We inspect dams, harbour walls and fish farm moorings, and I'm tired of hiring underwater vehicles that we can't mend ourselves. I'd like our own tethered inspection ROV: a camera that looks from straight up to straight down, its own lights, and a gripper that can pick up 5 kg. It works in salt water to 300 m and sits on deck anywhere from -10 to 45 °C. We'd build 40 a year for our crews. It should make 2 knots ahead and also move sideways and up and down without turning round. One dead thruster mustn't end the dive, and if the data link drops it should come up by itself.

Our winches carry a 14 mm tether with 400 V DC, an earth and two twisted pairs, and the surface supply gives 1,850 W at most. Our transport cage takes 1.2 m long, 700 mm wide and 700 mm high, with the loose tether laid aside. Keep it under 80 kg in air. The davit needs a single lifting point, proved to 2,130 N. Leave room underneath for extra tools, up to 140 N weighed in air. Crews swap thrusters at the quayside with hand tools, so that can't mean opening the main electronics.

Aim for €30,000 each in parts and shop time. The builder is a small general machine shop with two fitters. Nobody there is qualified to weld, and any special tooling has to pay for itself within a couple of years.

## Design

**What 300 m and 1,850 W leave me**

At 300 m the water presses with 1,025 × 9.81 × 300 = 3.0 MPa. The other hard number is power. If five thrusters draw 7 A each at 48 V, and everything else 2.5 A, that is 37.5 A or 1,800 W. A 2,000 W converter from 400 to 48 V goes aboard, and at 97% it alone would draw 1,800 / 0.97 = 1,856 W for that, more than the supply gives. So the control board shares no more than 30 A among the five. With the rest that is 32.5 A or 1,560 W, and 1,608 W through the converter, which leaves 242 W for the tether's loss. Four thrusters can still run at full power, with 2 A for the fifth.

A body 600 wide and 487 high, taken as a full block with a drag coefficient of 1.2, needs about 190 N at 2 knots. A motor giving 1.25 N m at 1,800 rpm delivers 236 W. Through a 164 mm duct round a 59 mm hub, at 60% efficiency, that makes about 115 N from standstill.

Two thrusters astern, one across and one upright would be cheaper, but with one stern thruster gone the vehicle can't hold a straight course. I use four level thrusters at the corners, 30° off the keel, and a fifth upright. Any three of the level ones still command surge, sway and yaw. At 30° they give 4 × 115 × cos 30° = 398 N ahead and 230 N sideways. At 45° it would be 325 N each way, and ahead is where the current is.

With the upright one dead, nothing would push a floating vehicle down. So the level ones are tipped 5°, motors up, which costs under 1% of their thrust ahead. Bow and stern pairs pushing against each other then give 4 × 115 × sin 5° = 40 N down, against 3.4 N of lift. The hangers stand upright, and only the screw holes in their forks follow the tip. The screws in a hanger's foot sit 1 mm off centre, so it can't be fitted back to front.

**Frame and flotation**

Nobody can weld, so a tube frame is out. Bolted aluminium plate would work, but each kilogram weighs 0.62 kg in sea water and needs 0.8 litre of foam to carry it. Polypropylene floats. Two identical 20 mm side plates, countersunk on both faces, hold a 20 mm deck, a bottom tray and two cross bars. M6 screws pull into steel cross dowels, so no joint of the frame relies on a thread in plastic. Where metal parts bolt through the deck, steel sleeves take the preload.

Lift comes from closed-cell PVC foam of 250 kg/m³ that crushes at 50 bar, against 30 at depth. Slabs lie under and over the deck, and two crown pieces fill the lobes of the cover. I estimate 30 litres, or about 23 kg of lift. Eleven stainless blocks on the tray put weight low and trim the vehicle to about 0.35 kg of lift, so near the surface it rises when the drives stop.

The foam's underside is at 295 mm and the ducts' tops at 278, so the thrusters sit low. Whether your pilots can accept what that costs is still open; it is in the check.

**Thrusters without a shaft seal**

A 12 mm shaft through a seal would be pushed inward with 3.0 × 113 mm² = 340 N, and a worn lip would flood the motor. Instead the motor runs dry and drives the propeller through a magnetic coupling. The wall between is a titanium can 1.75 mm thick, with 0.75 mm of clearance on either side of it. Titanium conducts poorly, which keeps eddy losses down. Hoop stress is 3.0 × 39 / 3.5 = 33 MPa. The coupling slips at 3.5 N m, well above the motor's peak of 1.5, so if the propeller fouls it is the driver's current limit that spares the motor.

Each thruster has its own driver board, fuse, data line and plug. Once the tray and the nearer cross bar are off, four screws in a milled hanger, at most one cable tie and one plug release a level thruster; the pod stays shut.

**Camera, lamps and gripper**

Pitching the whole vehicle to look down would mean fighting its righting moment, so the camera tilts. Allowing 1.5 kg on an 83 mm arm, it needs 1.2 N m in air; the geared motor gives 3. Two ball bearings carry the shaft, two O-rings seal it, and a pin in a groove stops it just past 90° each way.

Camera and lamps use the same acrylic window, 16.9 mm thick over a 49 mm port: 1.26 × 3.0 × (24.5/16.9)² = 8 MPa. The lamps swing by hand from dead ahead to down and inboard.

The gripper uses the same tube and end cap as the tilt unit. Its motor turns an M10 screw with 0.9 N m, which gives roughly 800 N on the rod after friction. Shared by three jaws and levered by their links, that is about 100 N at each tip. A 5 kg load resting on the two lower jaws puts 49 N on each. At 300 m the water also pushes the 15 mm rod inward with 3.0 × 177 = 530 N, which helps the grip but leaves only about 270 N for opening. The screw holds without power. For work the gripper slides 90 mm ahead in its clamps.

**Electronics and cables**

One pod, a tube 170 mm across and 280 long with a cap at each end, lies across the vehicle under the deck. Its wall thins to 9 mm at the seals and sees 3.0 × 170 / 18 = 28 MPa there. Tether and thrusters plug into the starboard cap, whose converter is cooled by the water behind it; camera, lamps and actuators use the port cap. Thruster, camera, lamp and actuator plugs differ in pin count and the tether's in size, so none fits a socket of another voltage. Nine ties keep slack cable from the propellers.

The tether's pull goes through a woven grip and a shackle to the lifting eye. Behind the grip the tether hangs in a slack bight, and a clamp holds its boot.

**How 40 a year gets made**

Plates, floats, saddles and straps are routed. Housings are turned from 6061 and hard anodised. The cover is vacuum formed from 4 mm ASA, which stands sun. Only ducts and propellers, 200 of each a year, earn injection moulds: three in all, as propellers come in both hands. Motors, couplings, bearings, connectors, camera module and converter are bought.

Thrusters, lamps, camera, actuators and pod are built and pressure tested on the bench. The deck then takes the tilt unit, the upright thruster in its beam, and the floats. Pod and level thrusters follow from below, then the side plates and tray, the cover on four hand knobs, and last the tether's clamp and grip.

**Check**

- Depth, 300 m: the stresses above are low, but the pod's flat caps govern: 1.24 × 3.0 × (77/18)² = 68 MPa, roughly doubled at the ports' holes, against a yield of 276. Every housing still to be tested at 45 bar.
- Salt water: to be tested; every metal housing has a zinc anode.
- Cage: met for the vehicle itself. 1,000 × 600 × 600 over the tether boot, and about 1,080 long with the gripper forward. The tether has to bend over within the 100 mm left above its boot, at a radius of 93 mm at most; if yours can't, the clamp has to sit lower.
- Mass under 80 kg: met on a budget of 62.5 kg. A piece-by-piece estimate with full ballast comes nearer 71, which also passes; to be weighed.
- 2 knots: to be tested. Every 10 m of tether lying across that current adds about 90 N, so long lateral runs will be slower.
- Sideways and vertical motion: met by layout, with 230 N sideways and 115 N up or down.
- Camera, straight up to straight down: met for the tilt, 90° each way. The view straight down is not met yet, as the gripper stands in it: the gripper has to move off the centre line, unless you'd rather dive without it. Own lights: met, with two lamps.
- 5 kg grip: met on the jaw forces; hold on slippery objects to be tested. Held 0.51 m ahead of the centre of gravity, 49 N makes 25 N m, which dips the bow by roughly 30°, and the upright thruster has to hold up about 46 N of it.
- Tools, 140 N: met for low tools only. They take the place of ballast on the tray, with 56 mm free under the level ducts; the tray's strength is to be tested. All the ballast weighs only 7.5 kg in water. A tool heavier than that when submerged needs its own float, and a taller one a skid below; neither is in the model yet.
- Lifting, 2,130 N: the eye is rated at 340 kg and the beam sees about 77 MPa. Deck and frame joints await the proof pull.
- Tether: met, with boot and grip for 14 mm and pins for all seven cores. 1,850 W: not shown yet. With the thrusters held to 30 A together, the tether may lose no more than 242 W, which is 11.3 Ω at 4.63 A. Its loss is to be measured, and the limit comes down if it is higher.
- One dead thruster: met by layout and separate feeds for any of the four level ones. Met for the upright one too, as the tipped level ones push down with up to 40 N against 3.4 N of lift; at the full 40 N the bow rises by about 5°. They can't hold up the 46 N of a 5 kg load, so that has to be let go.
- Lost data: to be tested, with the gripper empty and with a load. Anything over about 0.35 kg in water would take the vehicle down. So when data stop under water, which the depth sensor shows, the control board stops the propellers and then opens the jaws, and the 3.4 N of lift has to bring the vehicle up. At depth that isn't shown: each 1% squeezed out of the foam takes 3 N, and the tether's weight in water counts too. Both must be worked out, and blocks removed to suit. The load is lost, and no diver may be below. If the 400 V fails too, the jaws stay shut, and a loaded vehicle has to be hauled up by its tether.
- Thruster swap with the pod shut: met, but it takes some stripping. The level ones come out downward, with the tray and the nearer cross bar off; the upright one goes up with its beam, once the tether, the cover and the upper float are off.
- -10 to 45 °C: to be tested. Plain polypropylene turns brittle near 0 °C, so the plates need an impact copolymer, which the model doesn't name yet. With no fan, full power on a hot deck must be brief. Spinning propellers there also cut hands, so the control board keeps them still until the pilot arms them with the vehicle afloat, and the pilot must disarm them before it is lifted out. Lost data disarms them too, so they can't start on deck when the link returns.
- €30,000 and the moulds' payback: not costed. Bought parts, the two fitters' hours at 40 a year, the moulds and the cover's forming tool must be priced before release. Nothing is welded. Routed plates, shared windows, caps and tubes, and only three injection moulds serve it.

The low thrusters are the main trade-off. By my estimate they pull 60 mm under the centre of gravity, so 398 N makes 24 N m. Going ahead, their tip pulls the bow down and pushes the stern up with 2 × 115 × sin 5° = 20 N each, 655 mm apart, which takes off 13 N m. The 11 N m left work against a righting moment of 44 N m × sin(pitch) and lift the bow by about 14°; the 190 N for 2 knots lifts it by about 7°. Sideways the tip adds to the roll: 230 N × 60 mm + 20 N × 344 mm = 21 N m, or about 28° when held, so full thrust sideways is for short pushes. Whether your pilots can work at such angles I have yet to hear; if not, the thrusters have to go higher. Full vertical thrust pitches it about 3°, it hangs about 4° off level, and it lists about 1°. Fresh water needs three blocks removed.

The firmware is no part of the model that follows. No crew should get a vehicle until its current sharing, its arming and its answer to lost data have been tested and work.

design.py (build123d, millimetres) builds the pieces and their assembly, and ends with product, the parts list, where each made piece names the folder of its shop programs. Its other words: bodies: what moves as one, the first standing still; joins: how the copies of a body hold; joints: a tree, each at 0 in the pose drawn; stops: copies that meet at the end of a range; loops: pins that close a linkage; couples: gears, screws, belts and cables; cables: drawn only; order: each copy with the way it comes from, and how far; show: about six seconds of the product at work; carries: the load of its use; yearly: how many are made in a year; spec: the ratings, loads, sizes and flows of such a product; drives: what moves each axis; tools: tool points with their payload; balances: it walks, flies, swims or balances. Part 1 of 4:

FILE: design.py
"""Tethered inspection ROV for 300 m: plate frame, foam floats under a formed cover, five magnetically coupled
thrusters, an electronics pod, a tilting camera, two lamps and a three-jaw grabber. The bow points to -y."""
import math
from typing import NamedTuple

from build123d import *


X, Y, Z = Vector(1, 0, 0), Vector(0, 1, 0), Vector(0, 0, 1)
SIDES = (-1, 1)  # starboard, port
BASE = (Align.CENTER, Align.CENTER, Align.MIN)
PITCH = {3: 0.5, 4: 0.7, 5: 0.8, 6: 1, 8: 1.25, 10: 1.5, 12: 1.75}  # ISO coarse threads
CLEAR = {3: 3.4, 4: 4.5, 5: 5.5, 6: 6.6, 8: 9}
SINK = 2.24  # head of an ISO 10642 screw, in diameters


class Drilled(NamedTuple):
    """A hole from its mouth. With a tapped depth, d is the thread's diameter."""
    at: tuple
    along: tuple
    d: float
    depth: float
    tapped: float = 0
    pitch: float = 0
    sink: float = 0
    reamed: bool = False


class Turned(NamedTuple):
    """A round piece along z. Corners are (diameter, z) or (diameter, z, chamfer), from low z to high; grooves are
    (root diameter, from, to); threads are (male, diameter, pitch, from, to)."""
    outside: list
    inside: list = []
    grooves: list = []
    recesses: list = []
    threads: list = []


def circle_of(diameter, count, start=0):
    turns = [math.radians(start + k * 360 / count) for k in range(count)]
    return [(diameter / 2 * math.cos(t), diameter / 2 * math.sin(t)) for t in turns]


def both_sides(half):
    """An outline from its port half."""
    return half + [(-x, *rest) for x, *rest in reversed(half)]


# ---------------------------------------------------------------- frame
WIDTH = 600
PLATE = 20  # all frame plates, saddles and clamps
INNER = WIDTH / 2 - PLATE
SIDE_OUTLINE = [(-492, 430, 50), (-503, 100, 70), (-315, 0, 60), (450, 0, 40), (497, 430, 50), (0, 450, 8000)]  # y, z, radius
SIDE_WINDOW = [(-460, 312, 25), (-468, 118, 45), (-308, 38, 30), (410, 38, 25), (445, 312, 25)]
SLOT_LOW, SLOT_HIGH, SLOT_SLANT, SLOT_R = 372, 404, 35, 9
SIDE_SLOTS = [[(x0, SLOT_LOW, SLOT_R), (x0 + lean0, SLOT_HIGH, SLOT_R), (x1 + lean1, SLOT_HIGH, SLOT_R), (x1, SLOT_LOW, SLOT_R)]
              for x0, lean0, x1, lean1 in ((-468, 15, -305, SLOT_SLANT), (-255, SLOT_SLANT, 170, SLOT_SLANT), (220, SLOT_SLANT, 465, -15))]
EDGE_R = 4
DECK_Z = 345  # underside
DECK_TOP = DECK_Z + PLATE
DECK_SCREWS_Y = (-470, -403, -265, -110, 140, 240, 340, 440)
TRAY_Z = 12
TRAY_TOP = TRAY_Z + PLATE
TRAY_Y = (-285, 385)
TRAY_SCREWS_Y = (-262, -135, -95, 160, 200, 360)
TRAY_RAIL, TRAY_BAYS_Y = 75, [(-180, 130), (190, 325)]  # open under the vertical thruster
LOW_SCREWS_Z = TRAY_Z + PLATE / 2
BARS_Y = (TRAY_Y[0] - PLATE / 2, TRAY_Y[1] + PLATE / 2)
SPARE_HOLES = [(-405, 66), (-365, 46)]  # for a tool skid, in the swept leg
# M6 cross dowels sit snug in blind holes, whose floors set them on the bolt's line
DOWEL_IN, DOWEL_D, DOWEL_L, DOWEL_BOLT_HOLE, DOWEL_BOLT_DEPTH = 25, 10, 12, 7, 38
FRAME_SCREWS = ([(y, DECK_Z + PLATE / 2) for y in DECK_SCREWS_Y] + [(y, LOW_SCREWS_Z) for y in TRAY_SCREWS_Y + BARS_Y])
NOTCH, NOTCH_Y = 60, -236  # half width and end of the camera's notch
DECK_OUTLINE = both_sides([(NOTCH, NOTCH_Y, 55), (NOTCH, -465, 50), (200, -503, 200), (INNER, -496, 8), (INNER, 470, 20)])
DECK_LIP_R = 5
DECK_WINDOWS = [(-175, 80, 90, 130), (175, 80, 90, 130), (0, 304, 230, 232)]  # x, y, width, length
WINDOW_R = 25
# Bolts through the deck are tightened on steel sleeves, so that no preload lies on the plastic
SLEEVE_D, SLEEVE_PLAY, SUNK_SLEEVE_D, SUNK_DEPTH, SUNK_WASHER_D, SUNK_WASHER_T, DECK_WASHER_T = 12, 0.2, 10, 8, 18, 1.6, 2

# ---------------------------------------------------------------- floats and cover
# The floats are closed-cell PVC foam of 250 kg/m3, subsea grade HCP 50: it crushes at 50 bar and works at 300 m.
FLOAT_T = 50
FLOAT_Z, FLOAT_TOP = DECK_Z - FLOAT_T, DECK_TOP + FLOAT_T
LOWER_OUTLINE = both_sides([(NOTCH + 2, NOTCH_Y + 2, 55), (NOTCH + 2, -455, 60), (200, -488, 150), (INNER - 1, -485, 40), (INNER - 1, 460, 50)])
LOWER_EDGE_R, UPPER_EDGE_R = 20, 12
# The stern is cut away and the bow lobes are filled, which brings the centre of buoyancy over the vertical thruster
LOWER_BAYS = [(0, -70, 260, 230), (0, -70, 440, 54), (0, 155, 440, 300), (0, 100, 500, 110), (0, 340, 260, 180), (0, 405, 440, 54)]  # x, y, width, length
UPPER_BAYS = [(0, -30, 210, 300), (0, 185, 440, 250), (0, 345, 280, 190), (0, 410, 400, 60)]
CROWN_W, CROWN_T, CROWN_R, CROWN_Y = 142, 58, 24, (-431, 87)  # they fill the cover's lobes, where lift rights the vehicle best
POCKET_DEPTH, POCKET_R = 35, 10  # room for the tilt unit
LAMP_ROOM_X, LAMP_ROOM_W = 229, 62  # for the lamps' slanting posts
LOBE_X, LOBE_HALF, COVER_FRONT, COVER_BACK, COVER_NOTCH_Y = 169, 107, -468, 465, -240
LOBE_R = LOBE_HALF - 1
COVER_RIM, COVER_TOP, COVER_R, COVER_T = 397, 487, 95, 3.1  # drawn from 4 mm sheet
FLOAT_INSET = 5
WELL_D, WELL_R, WELL_CUT = 160, 30, 176  # bell mouth over the vertical thruster
TETHER_SLOT = (0, 175, 80, 140)
SONAR_HOLE, SONAR_D = (140, -120), 80
DIMPLE_D, DIMPLE_FLOOR_D, DIMPLE, DIMPLE_R = 76, 44, 8, 15  # round the cover's knobs
KNOB_D, KNOB_H, KNOB_L, KNURLS = 30, 6, 20, 60
VENT_D, VENT_ANGLE, VENTS_Y, BOW_VENT = 25, 40, (-290, -200, -110, 150, 220, 290, 360), 35  # one more lies so many degrees round each lobe's nose
POSTS = [(side * LOBE_X, y) for y in (-295, 350) for side in SIDES]
POST_WASHER_T, DOWEL_ACCESS = 3, 8
POST_STEP, POST_LENGTH = PLATE + FLOAT_T + POST_WASHER_T, COVER_TOP - DIMPLE - COVER_T - DECK_Z  # its shank passes the deck and meets the sleeve
# A socket unscrews the posts from above while a spanner holds their bolts from the side, so the upper float lifts off with the thrusters in place
POST_FLATS, POST_D = 16, 19  # hexagon bar, and the round that clears its corners
FLOAT_POST = Turned([(SLEEVE_D, 0, 0.5), (SLEEVE_D, POST_STEP), (POST_D, POST_STEP, 1.2), (POST_D, POST_LENGTH, 1.2)])
POST_HOLES = [Drilled((0, 0, 0), Z, 8, 26, 22), Drilled((0, 0, POST_LENGTH), -Z, 8, 24, 20)]

# ---------------------------------------------------------------- lift beam, tether clamp and ballast
# The beam arches over the vertical thruster, which hangs between its cheeks, and holds the eye above the centre of gravity and clear of the cover
VERTICAL_Y, VERTICAL_Z = -70, 248
BEAM_T, BEAM_HALF, BEAM_TOP, ARCH_IN, ARCH_OUT, ARCH_UNDER, ARCH_TOP = 25, 220, 390, 42, 68, 450, 482
BEAM_ROOM = (2 * BEAM_HALF + 10, BEAM_T + 10, BEAM_TOP - DECK_TOP + 2)
BEAM_BOLTS = both_sides([(x, VERTICAL_Y) for x in (115, 160, 205)])
EYE_D, EYE_SHANK, EYE_COLLAR, EYE_OUTER, EYE_INNER, EYE_HIGH = 12, 20.5, 30, 54, 30, 53  # DIN 580 M12
# A woven grip, shackled to the eye, takes all of the tether's pull. Behind it the tether lies in a bight that stays slack whichever way it is pulled
SHACKLE_D, SHACKLE_GAP, SHACKLE_LUG, SHACKLE_L = 10, 20, 11, 40  # bar and pin, between the lugs, their thickness, inside length
SHACKLE_R = (SHACKLE_GAP + SHACKLE_LUG) / 2
SHACKLE_BOW = SHACKLE_L + SHACKLE_D - SHACKLE_R  # from the pin to the bow's centre
GRIP_WIRE, GRIP_EYE, GRIP_NECK, GRIP_L, GRIP_D, PULL_RISE, PULL_YAW = 5, 24, 110, 250, 17, 35, 15
# A DIN 3015 clamp on a bracket holds the tether's boot in the cover's slot, so that the bight tugs at neither plug nor cover
BRACKET_Y, BRACKET_W, BRACKET_T, BRACKET_FOOT, BRACKET_BOLTS_IN = 184, 60, 4, 74, (24, 59)
TETHER_D, TETHER_CLAMP, TETHER_CLAMP_Z, TETHER_SCREWS_APART = 14, (50, 18, 30), 495, 33
TETHER_Y, BRACKET_HIGH = BRACKET_Y + TETHER_CLAMP[1], TETHER_CLAMP_Z + TETHER_CLAMP[2] / 2 - DECK_TOP
BRACKET_BOLTS = [(0, BRACKET_Y - s) for s in BRACKET_BOLTS_IN]
BOOT_D, BOOT_COLLAR, BOOT_L = 22, 28, 105
BALLAST = (50, 100, 20)
BALLAST_PITCH, BALLAST_X, BALLAST_LAYERS = 50, 245, 2
BALLAST_Y, SPARE_BALLAST_Y = (-250, -135, -20), 250  # the empty places at the stern trim out a tool at the bow
TRIM_PLACE = 4
INSERT_D, INSERT_L = 12, 15  # the blocks are screwed down from above

# ---------------------------------------------------------------- sealed housings
SEAL_LAND, THREAD_END, MOUTH, SPIGOT, CAP_T = 8, 19, 22, 18, 5  # depths from a housing's end face
FINE, CORD, GLAND, GROOVE_W, RELIEF_W, SEAL_PLAY = 1.5, 2, 1.5, 2.65, 2.5, 0.06
SCREW_LAND, LAND_STEP, LEAD_IN, PLUG_SEAL, CAP_RECESS = 10, 2, 2.5, -14, 10
NOTCH_L, NOTCH_W, NOTCH_DEPTH = 18, 8, 2  # two notches under a cap's flange take a screwdriver
# Every housing has a zinc anode at its back. Threads, countersinks and the seats of mounts are masked in anodising, so the screws bond all its metal to it.
BUTTON_D, BUTTON_H, BUTTON_STUD, BUTTON_AT = 18, 10, 5.5, circle_of(38, 1, 300)[0]
PENETRATOR_D, PENETRATOR_PITCH, ELBOW_HIGH, ELBOW_OUT = 10, 1, 13, 20


def mouth(seal, thread, face, way):
    """A housing's mouth at z = face, opening toward way: seal bore, then thread. Corners, relief and thread."""
    corners = [(seal, face, 0.8), (seal, face - way * SEAL_LAND), (thread, face - way * SEAL_LAND), (thread, face - way * MOUTH)]
    relief = (thread + 0.4, *sorted((face - way * THREAD_END, face - way * MOUTH)))
    return corners[::-way], relief, (False, thread, FINE, face - way * SEAL_LAND, face - way * THREAD_END)


def spigot(seal, thread, face=0):
    """What screws into a mouth, below a shoulder at z = face. Corners, O-ring groove and relief, and thread."""
    corners = [(thread, face - SPIGOT, 1), (thread, face - SEAL_LAND), (seal - SEAL_PLAY, face - SEAL_LAND), (seal - SEAL_PLAY, face)]
    grooves = [(seal - 2 * GLAND, face - SEAL_LAND / 2 - GROOVE_W / 2, face - SEAL_LAND / 2 + GROOVE_W / 2),
               (thread - 2.2, face - SEAL_LAND - RELIEF_W, face - SEAL_LAND)]
    return corners, grooves, (True, thread, FINE, face - SPIGOT, face - SEAL_LAND - RELIEF_W)


def socket(seal, face, way):
    """A housing's tail at z = face: a land for the cap's screws, which the O-ring clears by 0.5 a side, then a lead-in and the seal bore."""
    land = seal + LAND_STEP
    return [(land, face, 0.5), (land, face - way * SCREW_LAND), (seal, face - way * (SCREW_LAND + LEAD_IN)), (seal, face - way * (SPIGOT + 1))][::-way]


def radial(diameter, z):
    """Where a tail cap's three screws enter, and their way."""
    return [(Vector(x, y, z), -Vector(x, y).normalized()) for x, y in circle_of(diameter, 3)]


def socket_holes(outer, seal, face, way):
    return [Drilled(*hole, CLEAR[3], (outer - seal) / 2, sink=3 * SINK) for hole in radial(outer, face - way * SCREW_LAND / 2)]


def plug_cap(outer, seal, recess_d):
    """It is pushed in, so that its leads aren't twisted; the water holds it home, and its screws lie outside the seal."""
    nose, land = seal - SEAL_PLAY, seal + LAND_STEP - 0.1
    return Turned([(nose, -SPIGOT, 0.8), (nose, 0.5 - SCREW_LAND), (land, 0.5 - SCREW_LAND), (land, 0), (outer, 0, 0.8), (outer, CAP_T, 1.5)],
                  [(recess_d, -SPIGOT, 0.5), (recess_d, CAP_RECESS - SPIGOT), (0, CAP_RECESS - SPIGOT)], [(seal - 2 * GLAND, PLUG_SEAL - GROOVE_W / 2, PLUG_SEAL + GROOVE_W / 2)])


def cap_holes(seal):
    """The threads for the penetrator, the anode and the three screws."""
    wall = CAP_T + SPIGOT - CAP_RECESS
    return ([Drilled((0, 0, CAP_T), -Z, PENETRATOR_D, wall, wall, PENETRATOR_PITCH), Drilled((*BUTTON_AT, CAP_T), -Z, 4, 9, 7)]
            + [Drilled(*hole, 3, 6.5, 5) for hole in radial(seal + LAND_STEP, -SCREW_LAND / 2)])


HOUSING_D, HOUSING_SEAL = 78, 71  # thrusters and camera
END_CAP = plug_cap(HOUSING_D, HOUSING_SEAL, 54)
BOARD_T, DRIVER_D, DRIVER_SCREWS = 1.6, 69, circle_of(61, 4, 45)
FILM_T, FILM_D, FILM_BORE = 0.25, 70, 52  # polyester film parts a driver's copper from the cap, overlaps the cap's land, and passes the heat on
END_CAP_HOLES = cap_holes(HOUSING_SEAL) + [Drilled((x, y, -SPIGOT), Z, 3, 9.5, 7.5) for x, y in DRIVER_SCREWS]

# ---------------------------------------------------------------- thruster, along z from the middle of its duct
# The level thrusters are tipped in their forks, motors up, so that they can push the vehicle down when the upright one is dead
THRUSTER_X, BOW_Y, STERN_Y, THRUSTER_Z, VECTOR_ANGLE, TIP_ANGLE = 172, -300, 355, 186, 30, 5
DUCT_D, DUCT_BORE, DUCT_HALF, DUCT_LIP, THROAT_Z, STRUT_T, DUCT_WALL = 190, 164, 40, 2.5, 12, 3.6, 4.4
COLLAR_OUT, COLLAR_T, COLLAR_END = 82, 4, 21
DUCT_SCREWS = circle_of(66, 4)
NOSE_Z, TAIL_Z = DUCT_HALF, 168
FLATS, FLATS_L, MOUNT_Z, MOUNT_L, MOUNT_PITCH = 75, 44, 75, 40, 16  # a fork or two cheeks are screwed to two flats on the housing
MOUNT_SCREWS = [(side, MOUNT_Z + end * MOUNT_PITCH / 2) for side in SIDES for end in SIDES]
CAN_SEAL, CAN_THREAD, CAN_FLANGE, CAN_FLANGE_T, CAN_D, CAN_BORE, CAN_END, AXLE_D, AXLE_END = 46, 42, 54, 8, 39, 35.5, -16, 12, -46.4
BEARING_D, SHAFT_D, BEARING_W, SPACER_L, BEARING_Z = 28, 12, 8, 5, 66  # two 6001
SEAT_Z = BEARING_Z + 2 * BEARING_W + SPACER_L
STATOR_D, STATOR_BORE, STACK, WINDING, ROTOR_D, ROTOR_BORE, STATOR_Z = 70, 51, 18, 5, 49.8, 40, 96
ROTOR_Z, ROTOR_L = STATOR_Z - 2, STACK + 4
GUARD_Z, GUARD_T, GUARD_HOLE = STATOR_Z + STACK + WINDING + 2.5, 1, 8  # a disc on the winding keeps the leads off the rotor
GUARD_HOLES = [circle_of(57, 1, 90 + side * 20)[0] for side in SIDES]
MAGNET_Z, MAGNET_L, INNER_MAGNET, OUTER_MAGNET = -9, 30, (10, 34), (40.5, 52)
MAGNET_HUB_D, MAGNET_HUB_L, MAGNET_PIN_D = 20, 8, 3  # the inner ring is pinned, and comes off for a change of bearings
MAGNET_END = MAGNET_Z + MAGNET_L + MAGNET_HUB_L
MAGNET_PIN = Drilled((MAGNET_HUB_D / 2, 0, MAGNET_END - MAGNET_HUB_L / 2), -X, MAGNET_PIN_D, MAGNET_HUB_D)
BOND, SHAFT_SEAT, BORE_SEAT = 0.05, SHAFT_D + 0.005, BEARING_D + 0.01  # play for retaining compound; k5 and H7 at the bearings
front, front_relief, front_thread = mouth(CAN_SEAL, CAN_THREAD, NOSE_Z, -1)
THRUSTER_HOUSING = Turned(
    [(HOUSING_D, NOSE_Z, 0.5), (HOUSING_D, TAIL_Z, 0.3)],
    front + [(BORE_SEAT, NOSE_Z + MOUTH, 0.3), (BORE_SEAT, SEAT_Z + 0.1), (24, SEAT_Z + 0.1), (24, SEAT_Z + 3), (STATOR_D - 2, SEAT_Z + 3),
             (STATOR_D - 2, STATOR_Z), (STATOR_D + BOND, STATOR_Z), (STATOR_D + BOND, TAIL_Z - SPIGOT - 2)] + socket(HOUSING_SEAL, TAIL_Z, 1),
    [], [front_relief, (29.4, BEARING_Z - 1.3, BEARING_Z)], [front_thread])  # groove for DIN 472 28
HOUSING_HOLES = ([Drilled((x, y, NOSE_Z), Z, 4, 13, 10) for x, y in DUCT_SCREWS] + socket_holes(HOUSING_D, HOUSING_SEAL, TAIL_Z, 1)
                 + [Drilled((side * FLATS / 2, 0, z), -X * side, 6, 14, 11) for side, z in MOUNT_SCREWS])
corners, grooves, male = spigot(CAN_SEAL, CAN_THREAD)
CAN_TOP = NOSE_Z - CAN_END  # the can is drawn from its shoulder, axle up
COUPLING_CAN = Turned(
    corners + [(CAN_FLANGE, 0, 0.3), (CAN_FLANGE, CAN_FLANGE_T, 0.5), (CAN_D, CAN_FLANGE_T), (CAN_D, CAN_TOP, 1),
               (AXLE_D - 0.05, CAN_TOP), (AXLE_D - 0.05, NOSE_Z - AXLE_END, 0.5)],
    [(CAN_BORE, -SPIGOT, 0.5), (CAN_BORE, CAN_TOP - 4), (0, CAN_TOP - 4)], grooves, [], [male])
CAN_HOLES = [Drilled((0, 0, NOSE_Z - AXLE_END), -Z, 6, 15, 12)] + [Drilled((x, y, CAN_FLANGE_T), -Z, 3, 4) for x, y in circle_of(47, 2)]
MOTOR_SHAFT = Turned(
    [(INNER_MAGNET[0] - 0.02, MAGNET_Z, 0.5), (INNER_MAGNET[0] - 0.02, MAGNET_END), (SHAFT_D - 0.2, MAGNET_END, 0.3), (SHAFT_D - 0.2, BEARING_Z - 4.5),
     (SHAFT_SEAT, BEARING_Z - 3.5), (SHAFT_SEAT, SEAT_Z),
     (16, SEAT_Z), (16, ROTOR_Z - 2), (43, ROTOR_Z - 2, 0.3), (43, ROTOR_Z), (ROTOR_BORE - BOND, ROTOR_Z), (ROTOR_BORE - BOND, ROTOR_Z + ROTOR_L, 0.5)],
    [(0, ROTOR_Z + 4), (34, ROTOR_Z + 4), (34, ROTOR_Z + ROTOR_L, 0.5)], [(11.5, BEARING_Z - 1.1, BEARING_Z)])  # groove for DIN 471 12
MOTOR_SHAFT_HOLES = [Drilled((INNER_MAGNET[0] / 2, 0, MAGNET_PIN.at[2]), -X, MAGNET_PIN_D, INNER_MAGNET[0])]
BEARING_SPACER = Turned([(16, 0, 0.3), (16, SPACER_L, 0.3)], [(SHAFT_D + 0.2, 0), (SHAFT_D + 0.2, SPACER_L)])
PROP_D, PROP_PITCH, BLADES, BLADE_START, BLADE_Z, BLADE_LAND, HUB_D, HUB_WALL, HUB_END = 161, 100, 3, 30, -4, 1.2, 59, 3.5, 22
BLADE_ROWS = [(23, 33, 4.4), (43, 45, 4), (63, 57, 3.4), (83, 66, 2.8)]  # radius, chord, thickness
BUSH_D, BUSH_L, BUSH_FLANGE, BUSH_FLANGE_T, END_PLAY = 14, 12, 20, 1, 0.2
HUB_FLOOR, HUB_TIP = CAN_END - END_PLAY - BUSH_FLANGE_T, AXLE_END + END_PLAY + BUSH_FLANGE_T
SPINNER_L, SPINNER_SEAT = 22, 10
SPINNER = Turned([(34, 0, 0.3), (34, 3), (27, 14), (16, SPINNER_L)], [(CLEAR[6], 0), (CLEAR[6], SPINNER_SEAT), (11, SPINNER_SEAT), (11, SPINNER_L)])

# ---------------------------------------------------------------- hangers and clamps
# A hanger stands edge-on to the flow: a fork on a slim web, with a cross bar for cable ties outside the jet and a foot for two rows of screws
FORK_IN, FORK_T, FORK_DOWN, FORK_TOP, FORK_R = FLATS / 2 + 0.05, 7, 10, 43, 26
HANGER_REACH, HANGER_WEB, HANGER_FOOT, HANGER_FOOT_T = DECK_Z - THRUSTER_Z, 12, 70, 12
HANGER_SCREWS = [(side * 25, MOUNT_L / 2 + 1 + end * 12) for side in SIDES for end in SIDES]  # off centre, so that no hanger goes on back to front
TIE_BAR, TIE_UP, TIE_LOOP, TIE_BUNDLE, TIE_EYE_T = (60, 10), 85, (13, 13), 13, 1.9  # cable ties on the bar's ends: screw, loop's middle, loop, eye
# No loop of cable is long enough to reach a propeller. The camera's is tied beside its notch, and runs on over the deck in a channel of the upper float;
# the grabber's is tied along the tray, and those that cross the vehicle under the deck, at (x, y, turn)
CAMERA_WAY, CAMERA_WAY_W, CAMERA_WAY_H, TIE_ROOM = [(84, -295), (238, -115), (238, -25), (204, 34)], 14, 10, (110, 44, 24)
GRABBER_TIES, CROSSING_TIES = [(85, -205, -30), (188, -190, 50), (218, 55, 90)], [(0, 78, 0), (36, 121, 180), (-36, 133, 180)]
CLAMP_RING, CLAMP_SCREW_OUT, CLAMP_EAR, EAR_T, SLIT, CLAMP_R = 9, 16, 25, 20, 0.5, 4

# ---------------------------------------------------------------- lamps and camera, along z from the body's front face
WINDOW_D, WINDOW_T, PORT_D = 62, 17, 49  # cast acrylic, which bears 8 MPa at 300 m
BEZEL_BORE, BEZEL_THREAD, BEZEL_LIP, BEZEL_DEEP = 54, 70, 5, 14
LAMP_X, LAMP_Y, LAMP_Z, LAMP_L, LAMP_D, LED_FLOOR, LAMP_POST_Z, LAMP_FLAT = 240, -453, 254, 60, 72, -27, -38, 32
# A lamp swings on its bolt, which leans inboard, from dead ahead to down and in; at 45 degrees it lights the grabber. The bolt clamps it to the post
LAMP_LEAN, LAMP_SWING, LAMP_TONGUE, LAMP_WASHER_T = 60, 60, 13, 2
LAMP_STOP_Z = LAMP_POST_Z + LAMP_TONGUE + 0.05  # the step at the front of the lamp's flat meets the post's tongue at both ends of the swing
CAMERA_AHEAD, CAMERA_UP, CAMERA_L, CAMERA_DIP = 84, 81, 130, 12  # from the tilt axis; it looks a little down
NOSE_THREAD = (True, BEZEL_THREAD, FINE, 0, -10)
NOSE_RELIEF = (BEZEL_THREAD - 2.2, -10 - RELIEF_W, -10)
WINDOW_SEAT = [(PORT_D, -WINDOW_T, 0.3), (WINDOW_D, -WINDOW_T), (WINDOW_D, 0, 0.8)]
WINDOW = Turned([(WINDOW_D - 0.2, 0, 0.5), (WINDOW_D - 0.2, WINDOW_T - 0.1, 0.5)], [], [(WINDOW_D - 2 * GLAND, (WINDOW_T - GROOVE_W) / 2, (WINDOW_T + GROOVE_W) / 2)])
BEZEL = Turned([(HOUSING_D, -BEZEL_DEEP, 0.5), (HOUSING_D, BEZEL_LIP, 1.5)], [(BEZEL_THREAD, -BEZEL_DEEP), (BEZEL_THREAD, 0), (BEZEL_BORE, 0), (BEZEL_BORE, 1), (BEZEL_BORE + 8, BEZEL_LIP)],
               [(HOUSING_D - 1.6, z, z + 2) for z in (-10, -5)], [(BEZEL_THREAD + 0.4, -3, 0)], [(False, BEZEL_THREAD, FINE, -BEZEL_DEEP, -3)])
PAD_T = 0.3
LAMP_FLOOR = LED_FLOOR - PAD_T
LAMP_BODY = Turned([(LAMP_D, -LAMP_L, 3), (LAMP_D, -BEZEL_DEEP - 1, 0.5), (BEZEL_THREAD, -BEZEL_DEEP - 1), (BEZEL_THREAD, 0, 1)],
                   [(0, LAMP_FLOOR), (PORT_D, LAMP_FLOOR)] + WINDOW_SEAT, [NOSE_RELIEF], [], [NOSE_THREAD])
LED_BOARD_D, LED_SCREWS, LEAD_HOLE = 48, circle_of(17, 2), 5
LAMP_HOLES = ([Drilled((0, 0, -LAMP_L), Z, PENETRATOR_D, 15, 12, PENETRATOR_PITCH), Drilled((0, 0, LAMP_FLOOR), -Z, LEAD_HOLE, LAMP_L + LAMP_FLOOR - 12),
               Drilled((0, LAMP_FLAT, LAMP_POST_Z), -Y, 8, 19, 15), Drilled((BUTTON_AT[0], -BUTTON_AT[1], -LAMP_L), Z, 4, 9, 7)]
              + [Drilled((x, y, LAMP_FLOOR), -Z, 3, 9, 7) for x, y in LED_SCREWS])
REFLECTOR_H = -LED_FLOOR - BOARD_T - WINDOW_T - 0.2
REFLECTOR = Turned([(PORT_D - 0.3, 0, 0.3), (PORT_D - 0.3, REFLECTOR_H)], [(44, 0), (PORT_D - 2, REFLECTOR_H)])
# The post is a slanting plate with a bevelled top, and two screws over the lamp's axis hold it to the deck
LAMP_POST_T, LAMP_POST_NOSE, LAMP_POST_STEP, LAMP_POST_SCREWS = 20, 45, 52, (16, 37)
LAMP_POST_UP = Z.rotate(Axis.X, -LAMP_LEAN)  # the vehicle's z, as the post is drawn
LAMP_POST_TOP = LAMP_POST_UP * (DECK_Z - LAMP_Z) - Z * LAMP_FLAT
CAMERA_SHOULDER = -WINDOW_T - 12
CAMERA_BODY = Turned([(HOUSING_D, -CAMERA_L, 0.3), (HOUSING_D, -BEZEL_DEEP - 1, 0.5), (BEZEL_THREAD, -BEZEL_DEEP - 1), (BEZEL_THREAD, 0, 1)],
                     socket(HOUSING_SEAL, -CAMERA_L, -1) + [(STATOR_D, SPIGOT + 1 - CAMERA_L, 0.3), (STATOR_D, CAMERA_SHOULDER), (PORT_D, CAMERA_SHOULDER)] + WINDOW_SEAT, [NOSE_RELIEF], [], [NOSE_THREAD])
CAMERA_HOLES = socket_holes(HOUSING_D, HOUSING_SEAL, -CAMERA_L, -1)
TILT_Y, TILT_Z, TILT_RANGE = -375, DECK_Z + PLATE / 2 + SLIT, 90
CRADLE_HALF, CRADLE_FRONT, CRADLE_TOP, CRADLE_SOLE, CRADLE_HUB, CRADLE_SCREW_X = 50, -45, 50, -2, 18, -35
CRADLE_SHOULDER, CRADLE_BACK = 20, 26
# A pin in a groove stops the camera just past its range, and is what the encoder is zeroed on
STOP_R, STOP_D, STOP_L, STOP_SWING, STOP_GROOVE = 22, 5, 12, 95, 5
BAND_Y, BAND_W, BAND_T = -30, 8, 0.8

# ---------------------------------------------------------------- tilt unit and grabber, along z from the tube's front face
TUBE_D, TUBE_BORE, TUBE_SEAL, TAIL_SEAL, TUBE_THREAD, TUBE_L = 60, 50, 54, 53, 52, 166
front, front_relief, front_thread = mouth(TUBE_SEAL, TUBE_THREAD, 0, 1)
ACTUATOR_TUBE = Turned([(TUBE_D, -TUBE_L, 0.3), (TUBE_D, 0, 0.3)], socket(TAIL_SEAL, -TUBE_L, -1) + [(TUBE_BORE, SPIGOT + 1 - TUBE_L, 0.5), (TUBE_BORE, -MOUTH)] + front,
                       [], [front_relief], [front_thread])
TUBE_HOLES = socket_holes(TUBE_D, TAIL_SEAL, -TUBE_L, -1)
ACTUATOR_CAP = plug_cap(TUBE_D, TAIL_SEAL, 36)
ACTUATOR_CAP_HOLES = cap_holes(TAIL_SEAL)
NOSE_END, NOSE_D, PILOT_D, PILOT_H, MOTOR_PLATE_T = -35, 49, 37, 2, 4
# Thrust ball bearing 51102: two of them take the lead screw's push and pull
RACE_BORE = 15  # bore of the shaft washer
RACE_OD = 28  # outside diameter of the housing washer
RACE_H = 9  # height
RACE_HB = 16  # bore of the housing washer, clear of the shaft
RACE_R = 0.3  # smallest corner radius of the washers
RACE_BALL = 4.762  # ball diameter
RACE_N = 12  # balls
ROD_D, THIN_W, THRUST_W, COLLAR_W, TILT_COLLAR, GRIP_COLLAR = 15, 7, RACE_H, 8, 18.5, 23  # two 6902 carry the tilt shaft
THIN_Z = NOSE_END + PILOT_H
THIN_TOP, THRUST_TOP = THIN_Z + 2 * THIN_W + COLLAR_W, THIN_Z + 2 * THRUST_W + COLLAR_W
MOTOR_Z = NOSE_END - MOTOR_PLATE_T
GEAR_D, GEAR_BOSS, GEAR_SHAFT, GEAR_OUT, GEAR_SCREWS = 36, 22, 8, 20, circle_of(28, 4, 45)  # the gear motor's face
KEY_W, KEY_L, KEY_Z, KEY_TOP, KEYWAY_W, KEYWAY_TOP = 3, 12, 5, 5.2, 3.04, 5.4  # DIN 6885 A 3 x 3 x 12, in a D10 keyway
TILT_GEAR_L, GRIP_GEAR_L, MOTOR_CAN_L = 39.5, 33, 71
PLATE_SCREWS = circle_of(43, 4)
MOTOR_PLATE = Turned([(NOSE_D, 0, 0.3), (NOSE_D, MOTOR_PLATE_T, 0.3), (PILOT_D - 0.04, MOTOR_PLATE_T), (PILOT_D - 0.04, MOTOR_PLATE_T + PILOT_H - 0.1, 0.3)],
                     [(GEAR_BOSS + 0.1, 0, 0.3), (GEAR_BOSS + 0.1, MOTOR_PLATE_T + PILOT_H - 0.1)])
SUNK_SCREWS_Z = MOTOR_PLATE_T + PILOT_H - 0.1
MOTOR_PLATE_HOLES = ([Drilled((x, y, SUNK_SCREWS_Z), -Z, CLEAR[3], SUNK_SCREWS_Z, sink=3 * SINK) for x, y in GEAR_SCREWS]
                     + [Drilled((x, y, MOTOR_PLATE_T), -Z, CLEAR[3], MOTOR_PLATE_T) for x, y in PLATE_SCREWS])
corners, NOSE_GROOVES, NOSE_MALE = spigot(TUBE_SEAL, TUBE_THREAD)
NOSE_OUTSIDE = [(NOSE_D, NOSE_END, 0.5), (NOSE_D, -SPIGOT)] + corners + [(TUBE_D, 0, 0.3)]
NOSE_PILOT = [(PILOT_D, NOSE_END, 0.3), (PILOT_D, THIN_Z)]
NOSE_HOLES = [Drilled((x, y, NOSE_END), Z, 3, 9, 7) for x, y in PLATE_SCREWS]
SOCKET_D, SOCKET_END = GEAR_SHAFT + 0.03, THIN_Z + 15
SHAFT_INSIDE = [(SOCKET_D, THIN_Z), (SOCKET_D, SOCKET_END), (GEAR_SHAFT - 0.2, SOCKET_END), (GEAR_SHAFT - 0.2, SOCKET_END + 1), (0, SOCKET_END + 1)]
ROD_BORE = ROD_D + 0.1


def collared(collar, width):
    """An output shaft's motor end: a collar between two bearings of this width."""
    return [(ROD_D, THIN_Z, 0.4), (ROD_D, THIN_Z + width), (collar, THIN_Z + width), (collar, THIN_Z + width + COLLAR_W), (ROD_D, THIN_Z + width + COLLAR_W)]


def keyway_end(collar, width):
    """The cross hole in the collar that the keyway runs out into."""
    return Drilled((collar / 2, 0, THIN_Z + width + COLLAR_W / 2), -X, 4, collar / 2 - 2)


def rod_seals(places):
    return [(ROD_D + 2 * GLAND + 0.1, z - GROOVE_W / 2, z + GROOVE_W / 2) for z in places]


TILT_FACE, TILT_SEALS, TILT_SHOULDER, STUB_D, STUB_L = 4, (-5.5, 0), 6, 12, 30
TILT_X = -CRADLE_HALF - TILT_SHOULDER
TILT_NOSE = Turned(NOSE_OUTSIDE + [(TUBE_D, TILT_FACE, 1)],
                   NOSE_PILOT + [(BEARING_D, THIN_Z, 0.3), (BEARING_D, THIN_TOP), (24, THIN_TOP), (24, THIN_TOP + 1), (ROD_BORE, THIN_TOP + 1, 0.4), (ROD_BORE, TILT_FACE, 0.4)],
                   NOSE_GROOVES, rod_seals(TILT_SEALS), [NOSE_MALE])
STOP_PIN = circle_of(2 * STOP_R, 1, 180 - CAMERA_DIP)[0]
TILT_NOSE_HOLES = (NOSE_HOLES + [Drilled((x, y, TILT_FACE), -Z, 4, 4) for x, y in circle_of(40, 2, 90)]
                   + [Drilled((*STOP_PIN, TILT_FACE), -Z, STOP_D - 0.03, STOP_L / 2, reamed=True)])
TILT_SHAFT = Turned(collared(TILT_COLLAR, THIN_W) + [(ROD_D, TILT_SHOULDER, 0.8), (STUB_D - 0.03, TILT_SHOULDER), (STUB_D - 0.03, TILT_SHOULDER + STUB_L, 0.5)], SHAFT_INSIDE)
TILT_SHAFT_HOLES = [keyway_end(TILT_COLLAR, THIN_W), Drilled((-STUB_D / 2, 0, CRADLE_SCREW_X - TILT_X), X, 5, STUB_D, STUB_D)]
TILT_CLAMPS_X = (-135, -195)
TILT_TAIL_X = TILT_X - TUBE_L - CAP_T

# The grabber is drawn stowed. For work it is slid 90 mm ahead in its two clamps, which puts its jaws 80 mm beyond the frame
GRABBER_Y, GRABBER_Z, STANDS_Y, STAND_FOOT, STAND_DOWELS = -264, 118, (-252, -202), 70, 18
# Screw, nut and thrust bearings are packed with lithium grease with MoS2, and all O-rings with silicone grease.
STROKE, LEAD_D, LEAD_END, NUT_D, NUT_L, NUT_THREAD_L, ROD_THREAD = 28, 10, 34, 20, 21, 10, 14
NUT_Z, CHAMBER_D, THRUST_BORE = THRUST_TOP + 1, NUT_D + 1, RACE_OD + 1
CHAMBER_END = NUT_Z + NUT_L + STROKE
BARREL_D, BARREL_END, HEAD_D, HEAD_T, HEAD_PILOT, HEAD_SCREWS = 46, 91, 66, 12, 24, circle_of(35, 3, 60)
GRIP_SEALS, GRIP_BORE = (CHAMBER_END + 4, CHAMBER_END + 9), ROD_D + 0.2
# Two lugs on the nut take the screw's torque; they run in keyways on the dry side of the seals, which end in a groove for the broach's chips
NUT_LUG_D, NUT_LUG_W, NUT_LUG_L, NUT_LUG_ROOT, NUT_WAY_D, NUT_WAY_W = 25, 5.85, 9, 18, 25.8, 6
NUT_WAY_END = NUT_Z + NUT_LUG_L + STROKE + 1
RUN_OUT = (NUT_WAY_D + 1.2, NUT_WAY_END, NUT_WAY_END + 4)
# The plain rod runs in a plastic bush, behind a wiper that keeps silt from bush and seals
ROD_BUSH_D, ROD_BUSH_L, WIPER_D, WIPER_W, WIPER_COLLAR, WIPER_H = 17, 20, 23, 4, 21, 7
WIPER_Z = BARREL_END - 1 - WIPER_W
ROD_BUSH_Z = WIPER_Z - ROD_BUSH_L
GRABBER_NOSE = Turned(NOSE_OUTSIDE + [(TUBE_D, 8), (BARREL_D, 16), (BARREL_D, BARREL_END, 0.5), (HEAD_PILOT - 0.04, BARREL_END), (HEAD_PILOT - 0.04, BARREL_END + 3, 0.4)],
                      NOSE_PILOT + [(THRUST_BORE, THIN_Z, 0.3), (THRUST_BORE, THRUST_TOP), (CHAMBER_D, THRUST_TOP), (CHAMBER_D, CHAMBER_END), (GRIP_BORE, CHAMBER_END, 0.4),
                                    (GRIP_BORE, ROD_BUSH_Z, 0.4), (ROD_BUSH_D, ROD_BUSH_Z), (ROD_BUSH_D, WIPER_Z, 0.4), (WIPER_COLLAR, WIPER_Z), (WIPER_COLLAR, BARREL_END + 3, 0.4)],
                      NOSE_GROOVES, [RUN_OUT, *rod_seals(GRIP_SEALS), (WIPER_D, WIPER_Z, WIPER_Z + WIPER_W)], [NOSE_MALE])
GRABBER_NOSE_HOLES = NOSE_HOLES + [Drilled((x, y, BARREL_END), -Z, 4, 13, 10) for x, y in HEAD_SCREWS]
LEAD_SCREW = Turned(collared(GRIP_COLLAR, THRUST_W) + [(ROD_D, THRUST_TOP, 0.4), (LEAD_D, THRUST_TOP), (LEAD_D, LEAD_END, 1)], SHAFT_INSIDE,
                    [(7.8, THRUST_TOP, THRUST_TOP + RELIEF_W)], [], [(True, LEAD_D, PITCH[LEAD_D], LEAD_END, THRUST_TOP + RELIEF_W)])
LEAD_SCREW_HOLES = [keyway_end(GRIP_COLLAR, THRUST_W)]
ROD_Z = NUT_Z + NUT_THREAD_L
DRIVE_NUT = Turned([(NUT_LUG_D, NUT_Z, 0.5), (NUT_LUG_D, NUT_Z + NUT_LUG_L - 0.5, 0.5), (NUT_D, NUT_Z + NUT_LUG_L - 0.5), (NUT_D, NUT_Z + NUT_L, 0.5)],
                   [(LEAD_D, NUT_Z), (LEAD_D, ROD_Z), (ROD_THREAD, ROD_Z), (ROD_THREAD, NUT_Z + NUT_L)],
                   [], [(ROD_THREAD + 0.3, ROD_Z, ROD_Z + 2)], [(False, LEAD_D, PITCH[LEAD_D], NUT_Z, ROD_Z), (False, ROD_THREAD, 1, NUT_Z + NUT_L, ROD_Z + 2)])
LUG_Z = BARREL_END + HEAD_T / 2  # the linkage is laid out in (radius, z) from here
LUG_R, SPIDER_PIN, HEEL_PIN, SPIDER_T, SPIDER_CORE, EYE_R = 48, (15, 22), (50, 30), 12, 8, 6
JAW_T, LINK_T, JAW_PLAY, PIN_D = 6, 3, 0.2, 5
FORK_HALF = JAW_T / 2 + JAW_PLAY + LINK_T
LINK_L = math.dist((LUG_R, 0), HEEL_PIN)
ROD_END = LUG_Z + SPIDER_PIN[1] - SPIDER_T / 2
# The rod goes in from the front, behind a lead-in cone, and is tightened in the nut by two flats that never reach the wiper.
PUSH_ROD = Turned([(ROD_THREAD, ROD_Z, 0.6), (ROD_THREAD, NUT_Z + NUT_L + 0.5), (ROD_D, NUT_Z + NUT_L + 2), (ROD_D, ROD_END, 0.8)],
                  [(LEAD_D + 0.4, ROD_Z), (LEAD_D + 0.4, LEAD_END + 3), (0, LEAD_END + 3)], [(ROD_THREAD - 1.4, NUT_Z + NUT_L - 1.5, NUT_Z + NUT_L + 0.5)], [],
                  [(True, ROD_THREAD, 1, ROD_Z, NUT_Z + NUT_L - 1.5)])
PUSH_ROD_HOLES = [Drilled((0, 0, ROD_END), -Z, 5, 13, 10)]
ROD_FLATS, ROD_FLATS_L = 13, 8
JAW_TIP = (2.5, 112)
# Teeth that face the heel, the first of them a hook: they cage a pipe of up to 89 mm
JAW_TEETH = [(2.5, 106, 0.6), (11, 111, 1), (11, 101.5, 0.6), (19.5, 104, 1), (18, 95, 0.6), (26, 95.5, 1), (23, 87, 0.6), (30, 86, 1), (26, 78, 0.6), (31, 74, 2)]
JAW_OUTLINE = [(9.5, 15.5, 5.5), (58, 22, 6), (57, 38, 8), (52, 62, 40), (41, 94, 40), (25, 118, 25), (6, 127, 3), (2.5, 127, 1), *JAW_TEETH, (27, 46, 12), (9.5, 30, 6)]
POINTER_FOOT, POINTER_TIP, POINTER_W, POINTER_T, POINTER_PITCH = (37, 64), (109, 16), 12, JAW_T, 10
POINTER_WAY = (Vector(POINTER_TIP) - Vector(POINTER_FOOT)).normalized()
POINTER_L = round(math.dist(POINTER_FOOT, POINTER_TIP))
POINTER_SCREWS = [Vector(POINTER_FOOT) + POINTER_WAY * s for s in (0, POINTER_PITCH)]
PIN_GRIP = 2 * FORK_HALF + 0.1
JAW_PIN = Turned([(PIN_D - 0.05, -PIN_GRIP - 2.3, 0.4), (PIN_D - 0.05, 0), (8, 0), (8, 1.5, 0.4)], [], [(4, -PIN_GRIP - 0.8, -PIN_GRIP)])  # groove for DIN 6799 4

# ---------------------------------------------------------------- electronics pod, across the vehicle
POD_Y, POD_Z, POD_D, POD_BORE, POD_SEAL, POD_HALF, POD_LAND, SADDLES_X = 105, 200, 170, 150, 152, 140, 22, (-90, 90)
SADDLE_FOOT, SADDLE_DOWELS, CABLE_WAY = 130, 45, (0, 116, 56, 26)  # cables cross the vehicle through the saddles
POD_FLANGE, POD_SPIGOT, POD_FLOOR, POD_CORD, POD_GLAND, POD_SEALS = 12, 20, -6, 3, 2.25, (-14, -6)
POD_SCREWS, POD_JACKS, POD_LEAD_IN, TOOTHED_T = circle_of(161, 6), circle_of(161, 2, 90), 3, 0.5  # two M4 screws jack a cap out
POD_TUBE = Turned([(POD_D, -POD_HALF, 0.5), (POD_D, POD_HALF, 0.5)],
                  [(POD_SEAL + 2, -POD_HALF), (POD_SEAL, POD_LEAD_IN - POD_HALF), (POD_SEAL, POD_LAND - POD_HALF), (POD_BORE, POD_LAND - POD_HALF),
                   (POD_BORE, POD_HALF - POD_LAND), (POD_SEAL, POD_HALF - POD_LAND), (POD_SEAL, POD_HALF - POD_LEAD_IN), (POD_SEAL + 2, POD_HALF)])
POD_TUBE_HOLES = [Drilled((x, y, end * POD_HALF), -Z * end, 4, 13, 10) for end in SIDES for x, y in POD_SCREWS]
POD_CAP = Turned([(POD_SEAL - 0.1, -POD_SPIGOT, 1), (POD_SEAL - 0.1, 0), (POD_D, 0, 0.3), (POD_D, POD_FLANGE, 0.5)], [(136, -POD_SPIGOT, 0.5), (136, POD_FLOOR), (0, POD_FLOOR)],
                 [(POD_SEAL - 2 * POD_GLAND, z - 2, z + 2) for z in POD_SEALS])
PORT_R, PORT_THREAD, PORT_ANGLES, PLUG_END = 52, 12, (20, 55, 125, 160, 250, 290), 52
MAIN_PORT, MAIN_THREAD, MAIN_PLUG_HIGH, MAIN_PLUG_OUT, MAIN_PLUG_RISE = 90, 16, 42, 45, 30  # the large port at the top, and the tether's angled plug
# The tether's connector stands in a plain hole, a peg in its flange clocks it, and a nut inside draws it onto its seal. So its plug always points the same way.
PORT_SHANK, MAIN_SHANK, MAIN_FLANGE, MAIN_NUT_T, PEG_D, PEG_R, PEG_L = 24, 26, 30, 5, 3, 12.5, 3
CAP_MOUNTS = [(-45, -20), (45, -20)]  # board tray on one cap, converter on the other
EARTH_STUD, EARTH_HIGH = (-41, -46), 12
POD_WALL = POD_FLANGE - POD_FLOOR
POD_CAP_HOLES = ([Drilled((*circle_of(2 * PORT_R, 1, a)[0], POD_FLANGE), -Z, PORT_THREAD, POD_WALL, POD_WALL, FINE) for a in PORT_ANGLES]
                 + [Drilled((*circle_of(2 * r, 1, MAIN_PORT)[0], POD_FLANGE), -Z, d, deep) for r, d, deep in ((PORT_R, MAIN_THREAD + 0.5, POD_WALL), (PORT_R - PEG_R, PEG_D + 0.3, PEG_L + 1))]
                 + [Drilled((x, y, POD_FLANGE), -Z, 4, POD_FLANGE, POD_FLANGE) for x, y in POD_JACKS]
                 + [Drilled((x, y, POD_FLANGE), -Z, CLEAR[4], POD_FLANGE) for x, y in POD_SCREWS] + [Drilled((0, 0, POD_FLANGE), -Z, 6, 13, 10)]
                 + [Drilled((x, y, POD_FLOOR), Z, 5, 13.5, 10.5) for x, y in CAP_MOUNTS] + [Drilled((*EARTH_STUD, POD_FLOOR), Z, 4, 12, 9)])
SHELF_L, SHELF_W, SHELF_T, SHELF_DROP, SHELF_SCREW_Z, SHELF_UP = 245, 110, 3, 25, -13, -7
POD_BOARD, POD_BOARDS_X, STANDOFF_L, STANDOFF_D = (104, 100), (80, 189), 10, 4.2
POD_BOARD_SCREWS = [(x * 47, y * 45) for x in SIDES for y in SIDES]
# Whatever comes from the starboard cap is plugged in at the tray's free end, just inside the tube's mouth
POWER_HEADERS = {"starboard bow": (38, 34), "vertical": (38, 17), "starboard stern": (38, 0), "port bow": (38, -17), "port stern": (38, -34), "tether": (5, -45),
                 "link": (-45, 2), "data link": (-46, -22)}
POWER_INLETS = [(8, side * 17) for side in SIDES]
CONTROL_HEADERS = {"link": (44, 0), "data link": (46, -22), "camera": (0, -41), "depth": (-20, -41), "tilt": (26, 41), "grabber": (-26, 41), "starboard lamp": (6, 41), "port lamp": (-8, 41)}
LINKS = ("link", "data link")  # from board to board
HEADER_H, VH_PITCH, VH_HIGH = 10, 3.96, 16.5  # JST VH
DRIVER_INLET, DRIVER_PHASES, DRIVER_HALLS, LED_HEADER = (0, -10), (0, 24.5), (-12.5, 24.5), (0, -9.5)
DRIVER_SLOT_W, DRIVER_SLOT_Y = 5, -21  # the cable's cores slip into it from the board's edge
CONVERTER_T, ANODE_D, ANODE_T = 11, 44, 12

# ================================================================ sketches and cutters
def rounded(corners, plane=Plane.XY):
    """A polygon through (x, y, radius) corners."""
    with BuildSketch(plane) as shape:
        Polygon(*[c[:2] for c in corners], align=None)
        for x, y, radius in corners:
            if radius:
                fillet(shape.vertices().sort_by_distance((x, y, 0))[0], radius)
    return shape.sketch


def half_section(piece):
    """A turned piece's outer and inner contour as (diameter, z), with their chamfers."""
    outside, inside = list(piece.outside), list(piece.inside)
    if not inside or inside[0][1] > outside[0][1]:
        inside.insert(0, (0, outside[0][1]))
    if inside[-1][1] < outside[-1][1]:
        inside.append((0, outside[-1][1]))
    ring, cut = outside + inside[::-1], []
    for k, (d, z, *edge) in enumerate(ring):
        here = Vector(d / 2, z)
        near = [Vector(c[0] / 2, c[1]) for c in (ring[k - 1], ring[(k + 1) % len(ring)])] if edge else []
        points = [here + (n - here).normalized() * edge[0] for n in near] or [here]
        cut.append([(round(2 * p.X, 4), round(p.Y, 4)) for p in points])
    return sum(cut[:len(outside)], []), sum(cut[len(outside):], [])[::-1]


def profile(piece):
    """The sketch that a turned piece is revolved from."""
    outside, inside = half_section(piece)
    with BuildSketch(Plane.XZ) as shape:
        Polygon(*[(d / 2, z) for d, z in outside + inside[::-1]], align=None)
        for root, z0, z1 in piece.grooves:
            with Locations((root / 2, z0)):
                Rectangle(10, z1 - z0, align=Align.MIN, mode=Mode.SUBTRACT)
        for root, z0, z1 in piece.recesses:
            with Locations((0, z0)):
                Rectangle(root / 2, z1 - z0, align=Align.MIN, mode=Mode.SUBTRACT)
    return shape.sketch


def cutters(holes):
    """The room that drills, taps and countersinks leave."""
    out = []
    for hole in holes:
        start = Plane(Vector(hole.at), z_dir=Vector(hole.along))
        core = hole.d - (hole.pitch or PITCH[hole.d]) if hole.tapped else hole.d
        if hole.depth > hole.tapped:
            out.append(Solid.make_cylinder(core / 2, hole.depth, start))
        if hole.tapped:
            out.append(Solid.make_cylinder(hole.d / 2, hole.tapped, start))
        if hole.sink:
            out.append(Solid.make_cone(hole.sink / 2, core / 2 - 0.1, (hole.sink - core) / 2 + 0.1, start))
    return out


def turned(piece, holes=()):
    with BuildPart() as part:
        revolve(profile(piece), Axis.Z)
        for cutter in cutters(holes):
            add(cutter, mode=Mode.SUBTRACT)
    return part.part


def windows(places, radius, plane=Plane.XY):
    """Rounded rectangles from (x, y, width, length)."""
    with BuildSketch(plane) as shape:
        for x, y, width, length in places:
            with Locations((x, y)):
                RectangleRounded(width, length, radius)
    return shape.sketch


def dowel_joint(x, y, way):
    """The hole for a cross dowel, and the bolt's hole to it from a plate's edge at (x, y)."""
    barrel = Vector(x, y, PLATE) + way * DOWEL_IN
    return [Drilled(barrel, -Z, DOWEL_D, (PLATE + DOWEL_L) / 2), Drilled((x, y, PLATE / 2), way, DOWEL_BOLT_HOLE, DOWEL_BOLT_DEPTH)]


def through(points, d, sunk=0, thick=PLATE):
    return [Drilled((x, y, thick), -Z, d, thick, sink=sunk * SINK) for x, y in points]


# ================================================================ where the units stand
def frame_at(origin, z_dir, x_dir):
    return Plane(Vector(origin), x_dir=x_dir, z_dir=z_dir).location


def spot(place, *local):
    return (place * Pos(*local)).position


def heading(place, local):
    return spot(place, *local) - place.position


FLIP = Rot(180, 0, 0)
vectored = [(Vector(side * THRUSTER_X, y, THRUSTER_Z), Vector(side * math.sin(math.radians(VECTOR_ANGLE)), aft * math.cos(math.radians(VECTOR_ANGLE)), 0))
            for y, aft in ((BOW_Y, 1), (STERN_Y, -1)) for side in SIDES]
FORKS = [frame_at(origin, way, Z.cross(way)) * Pos(0, 0, MOUNT_Z) for origin, way in vectored]
LEVEL = [fork * Rot(-TIP_ANGLE, 0, 0) * Pos(0, 0, -MOUNT_Z) for fork in FORKS]
THRUSTERS = LEVEL + [Pos(0, VERTICAL_Y, VERTICAL_Z)]
THRUSTER_NAMES = ("starboard bow", "port bow", "starboard stern", "port stern", "vertical")
RIGHT_HANDED = (0, 3, 4)
HANGERS = [fork * Pos(0, 0, -MOUNT_L / 2) for fork in FORKS]
SADDLE_REACH, STAND_REACH = DECK_Z - POD_Z, GRABBER_Z - TRAY_TOP
CAMERA_WAY_TURN = math.degrees(math.atan2(CAMERA_WAY[1][1] - CAMERA_WAY[0][1], CAMERA_WAY[1][0] - CAMERA_WAY[0][0]))
DECK_TIE = Pos(*CAMERA_WAY[0], DECK_TOP) * Rot(0, 0, CAMERA_WAY_TURN) * Pos(0, -TIE_LOOP[0])
TRAY_TIES = [Pos(x, y, TRAY_TOP) * Rot(0, 0, turn) for x, y, turn in GRABBER_TIES]
UNDER_TIES = [Pos(x, y, DECK_Z) * Rot(0, 0, turn) * Rot(0, 180, 0) for x, y, turn in CROSSING_TIES]
HANGER_TIES = [hanger * frame_at((edge * TIE_BAR[0] / 2, TIE_UP, MOUNT_L / 2), X * edge, -Z * edge) for hanger, edge in zip(HANGERS, (1, -1))]  # outboard, on the bow hangers
TIES = HANGER_TIES + [DECK_TIE] + UNDER_TIES + TRAY_TIES
SADDLES = [frame_at((x - PLATE / 2, POD_Y, POD_Z), X, Y) for x in SADDLES_X]
STANDS = [frame_at((0, y - PLATE / 2, GRABBER_Z), Y, X) for y in STANDS_Y]
POD_ENDS = [frame_at((side * POD_HALF, POD_Y, POD_Z), X * side, Y * side) for side in SIDES]
SHELF = frame_at((POD_HALF + POD_FLOOR, POD_Y, POD_Z + SHELF_UP), Z, -X)
LAMP_NAMES = ("starboard lamp", "port lamp")
LAMPS = [frame_at((side * LAMP_X, LAMP_Y, LAMP_Z), -Y, X) * Rot(0, 0, side * LAMP_LEAN) for side in SIDES]
LAMP_POSTS = [lamp * frame_at((0, LAMP_FLAT, LAMP_POST_Z), Y, Z * side) for side, lamp in zip(SIDES, LAMPS)]
CRADLE = Pos(0, TILT_Y, TILT_Z) * Rot(CAMERA_DIP, 0, 0)
CAMERA = CRADLE * frame_at((0, -CAMERA_AHEAD, CAMERA_UP), -Y, X)
TILT, GRABBER = ACTUATORS = [CRADLE * frame_at((TILT_X, 0, 0), X, Z), frame_at((0, GRABBER_Y, GRABBER_Z), -Y, Z)]
FINGERS = [GRABBER * Pos(0, 0, LUG_Z) * Rot(0, 0, 120 * k) * Rot(90, 0, 0) for k in range(3)]
CAPS = [t * Pos(0, 0, TAIL_Z) for t in THRUSTERS] + [CAMERA * Pos(0, 0, -CAMERA_L) * FLIP]
DRIVERS = [cap * Pos(0, 0, -SPIGOT - FILM_T) * FLIP for cap in CAPS[:5]]
CAMERA_MODULE = CAPS[5] * Pos(0, 0, -SPIGOT) * FLIP
TAILS = [a * Pos(0, 0, -TUBE_L) * FLIP for a in ACTUATORS]
BACKS = [cap * Pos(0, 0, CAP_T) for cap in CAPS] + [lamp * Pos(0, 0, -LAMP_L) * FLIP for lamp in LAMPS] + [tail * Pos(0, 0, CAP_T) for tail in TAILS]
# Each elbow is aimed, and then locked by its nut
ELBOWS = [back * Rot(0, 0, aim) for back, aim in zip(BACKS, (90, 90, 225, 90, 90, 0, 90, 90, 180 + CAMERA_DIP, 90))]
STACKS = [Pos(side * BALLAST_X, y, TRAY_TOP) for y in (*BALLAST_Y, SPARE_BALLAST_Y) for side in SIDES]
BLOCKS, TRIM_BLOCK = [STACKS[k] for k in range(2 * len(BALLAST_Y)) if k != TRIM_PLACE], STACKS[TRIM_PLACE]
LIFT = Pos(0, VERTICAL_Y, ARCH_TOP)
SHACKLE_PIN = LIFT * Pos(0, 0, EYE_HIGH - EYE_OUTER / 2) * Rot(PULL_RISE - 90, 0, 0) * Pos(0, 0, (EYE_INNER - SHACKLE_D) / 2 + SHACKLE_R + SHACKLE_BOW)  # z along the pull
SHACKLE = SHACKLE_PIN * FLIP  # its bow through the eye, its pin through the grip's
GRIP_PLAY = (GRIP_EYE + GRIP_WIRE) / 2 - (SHACKLE_D + GRIP_WIRE) / 2 / math.cos(math.radians(PULL_YAW))
TETHER_GRIP = SHACKLE_PIN * Rot(0, -PULL_YAW, 0) * Pos(0, 0, GRIP_PLAY)
BOOT = Pos(0, TETHER_Y, TETHER_CLAMP_Z)


def feet(places, reach, apart):
    """Where the screws meet the feet of saddles."""
    return [place * Pos(side * apart, reach, PLATE / 2) for place in places for side in SIDES]


def plan(places):
    return [(p.position.X, p.position.Y) for p in places]


def ballast_bolts(stacks):
    return plan([stack * Pos(0, end * BALLAST_PITCH / 2) for stack in stacks for end in SIDES])
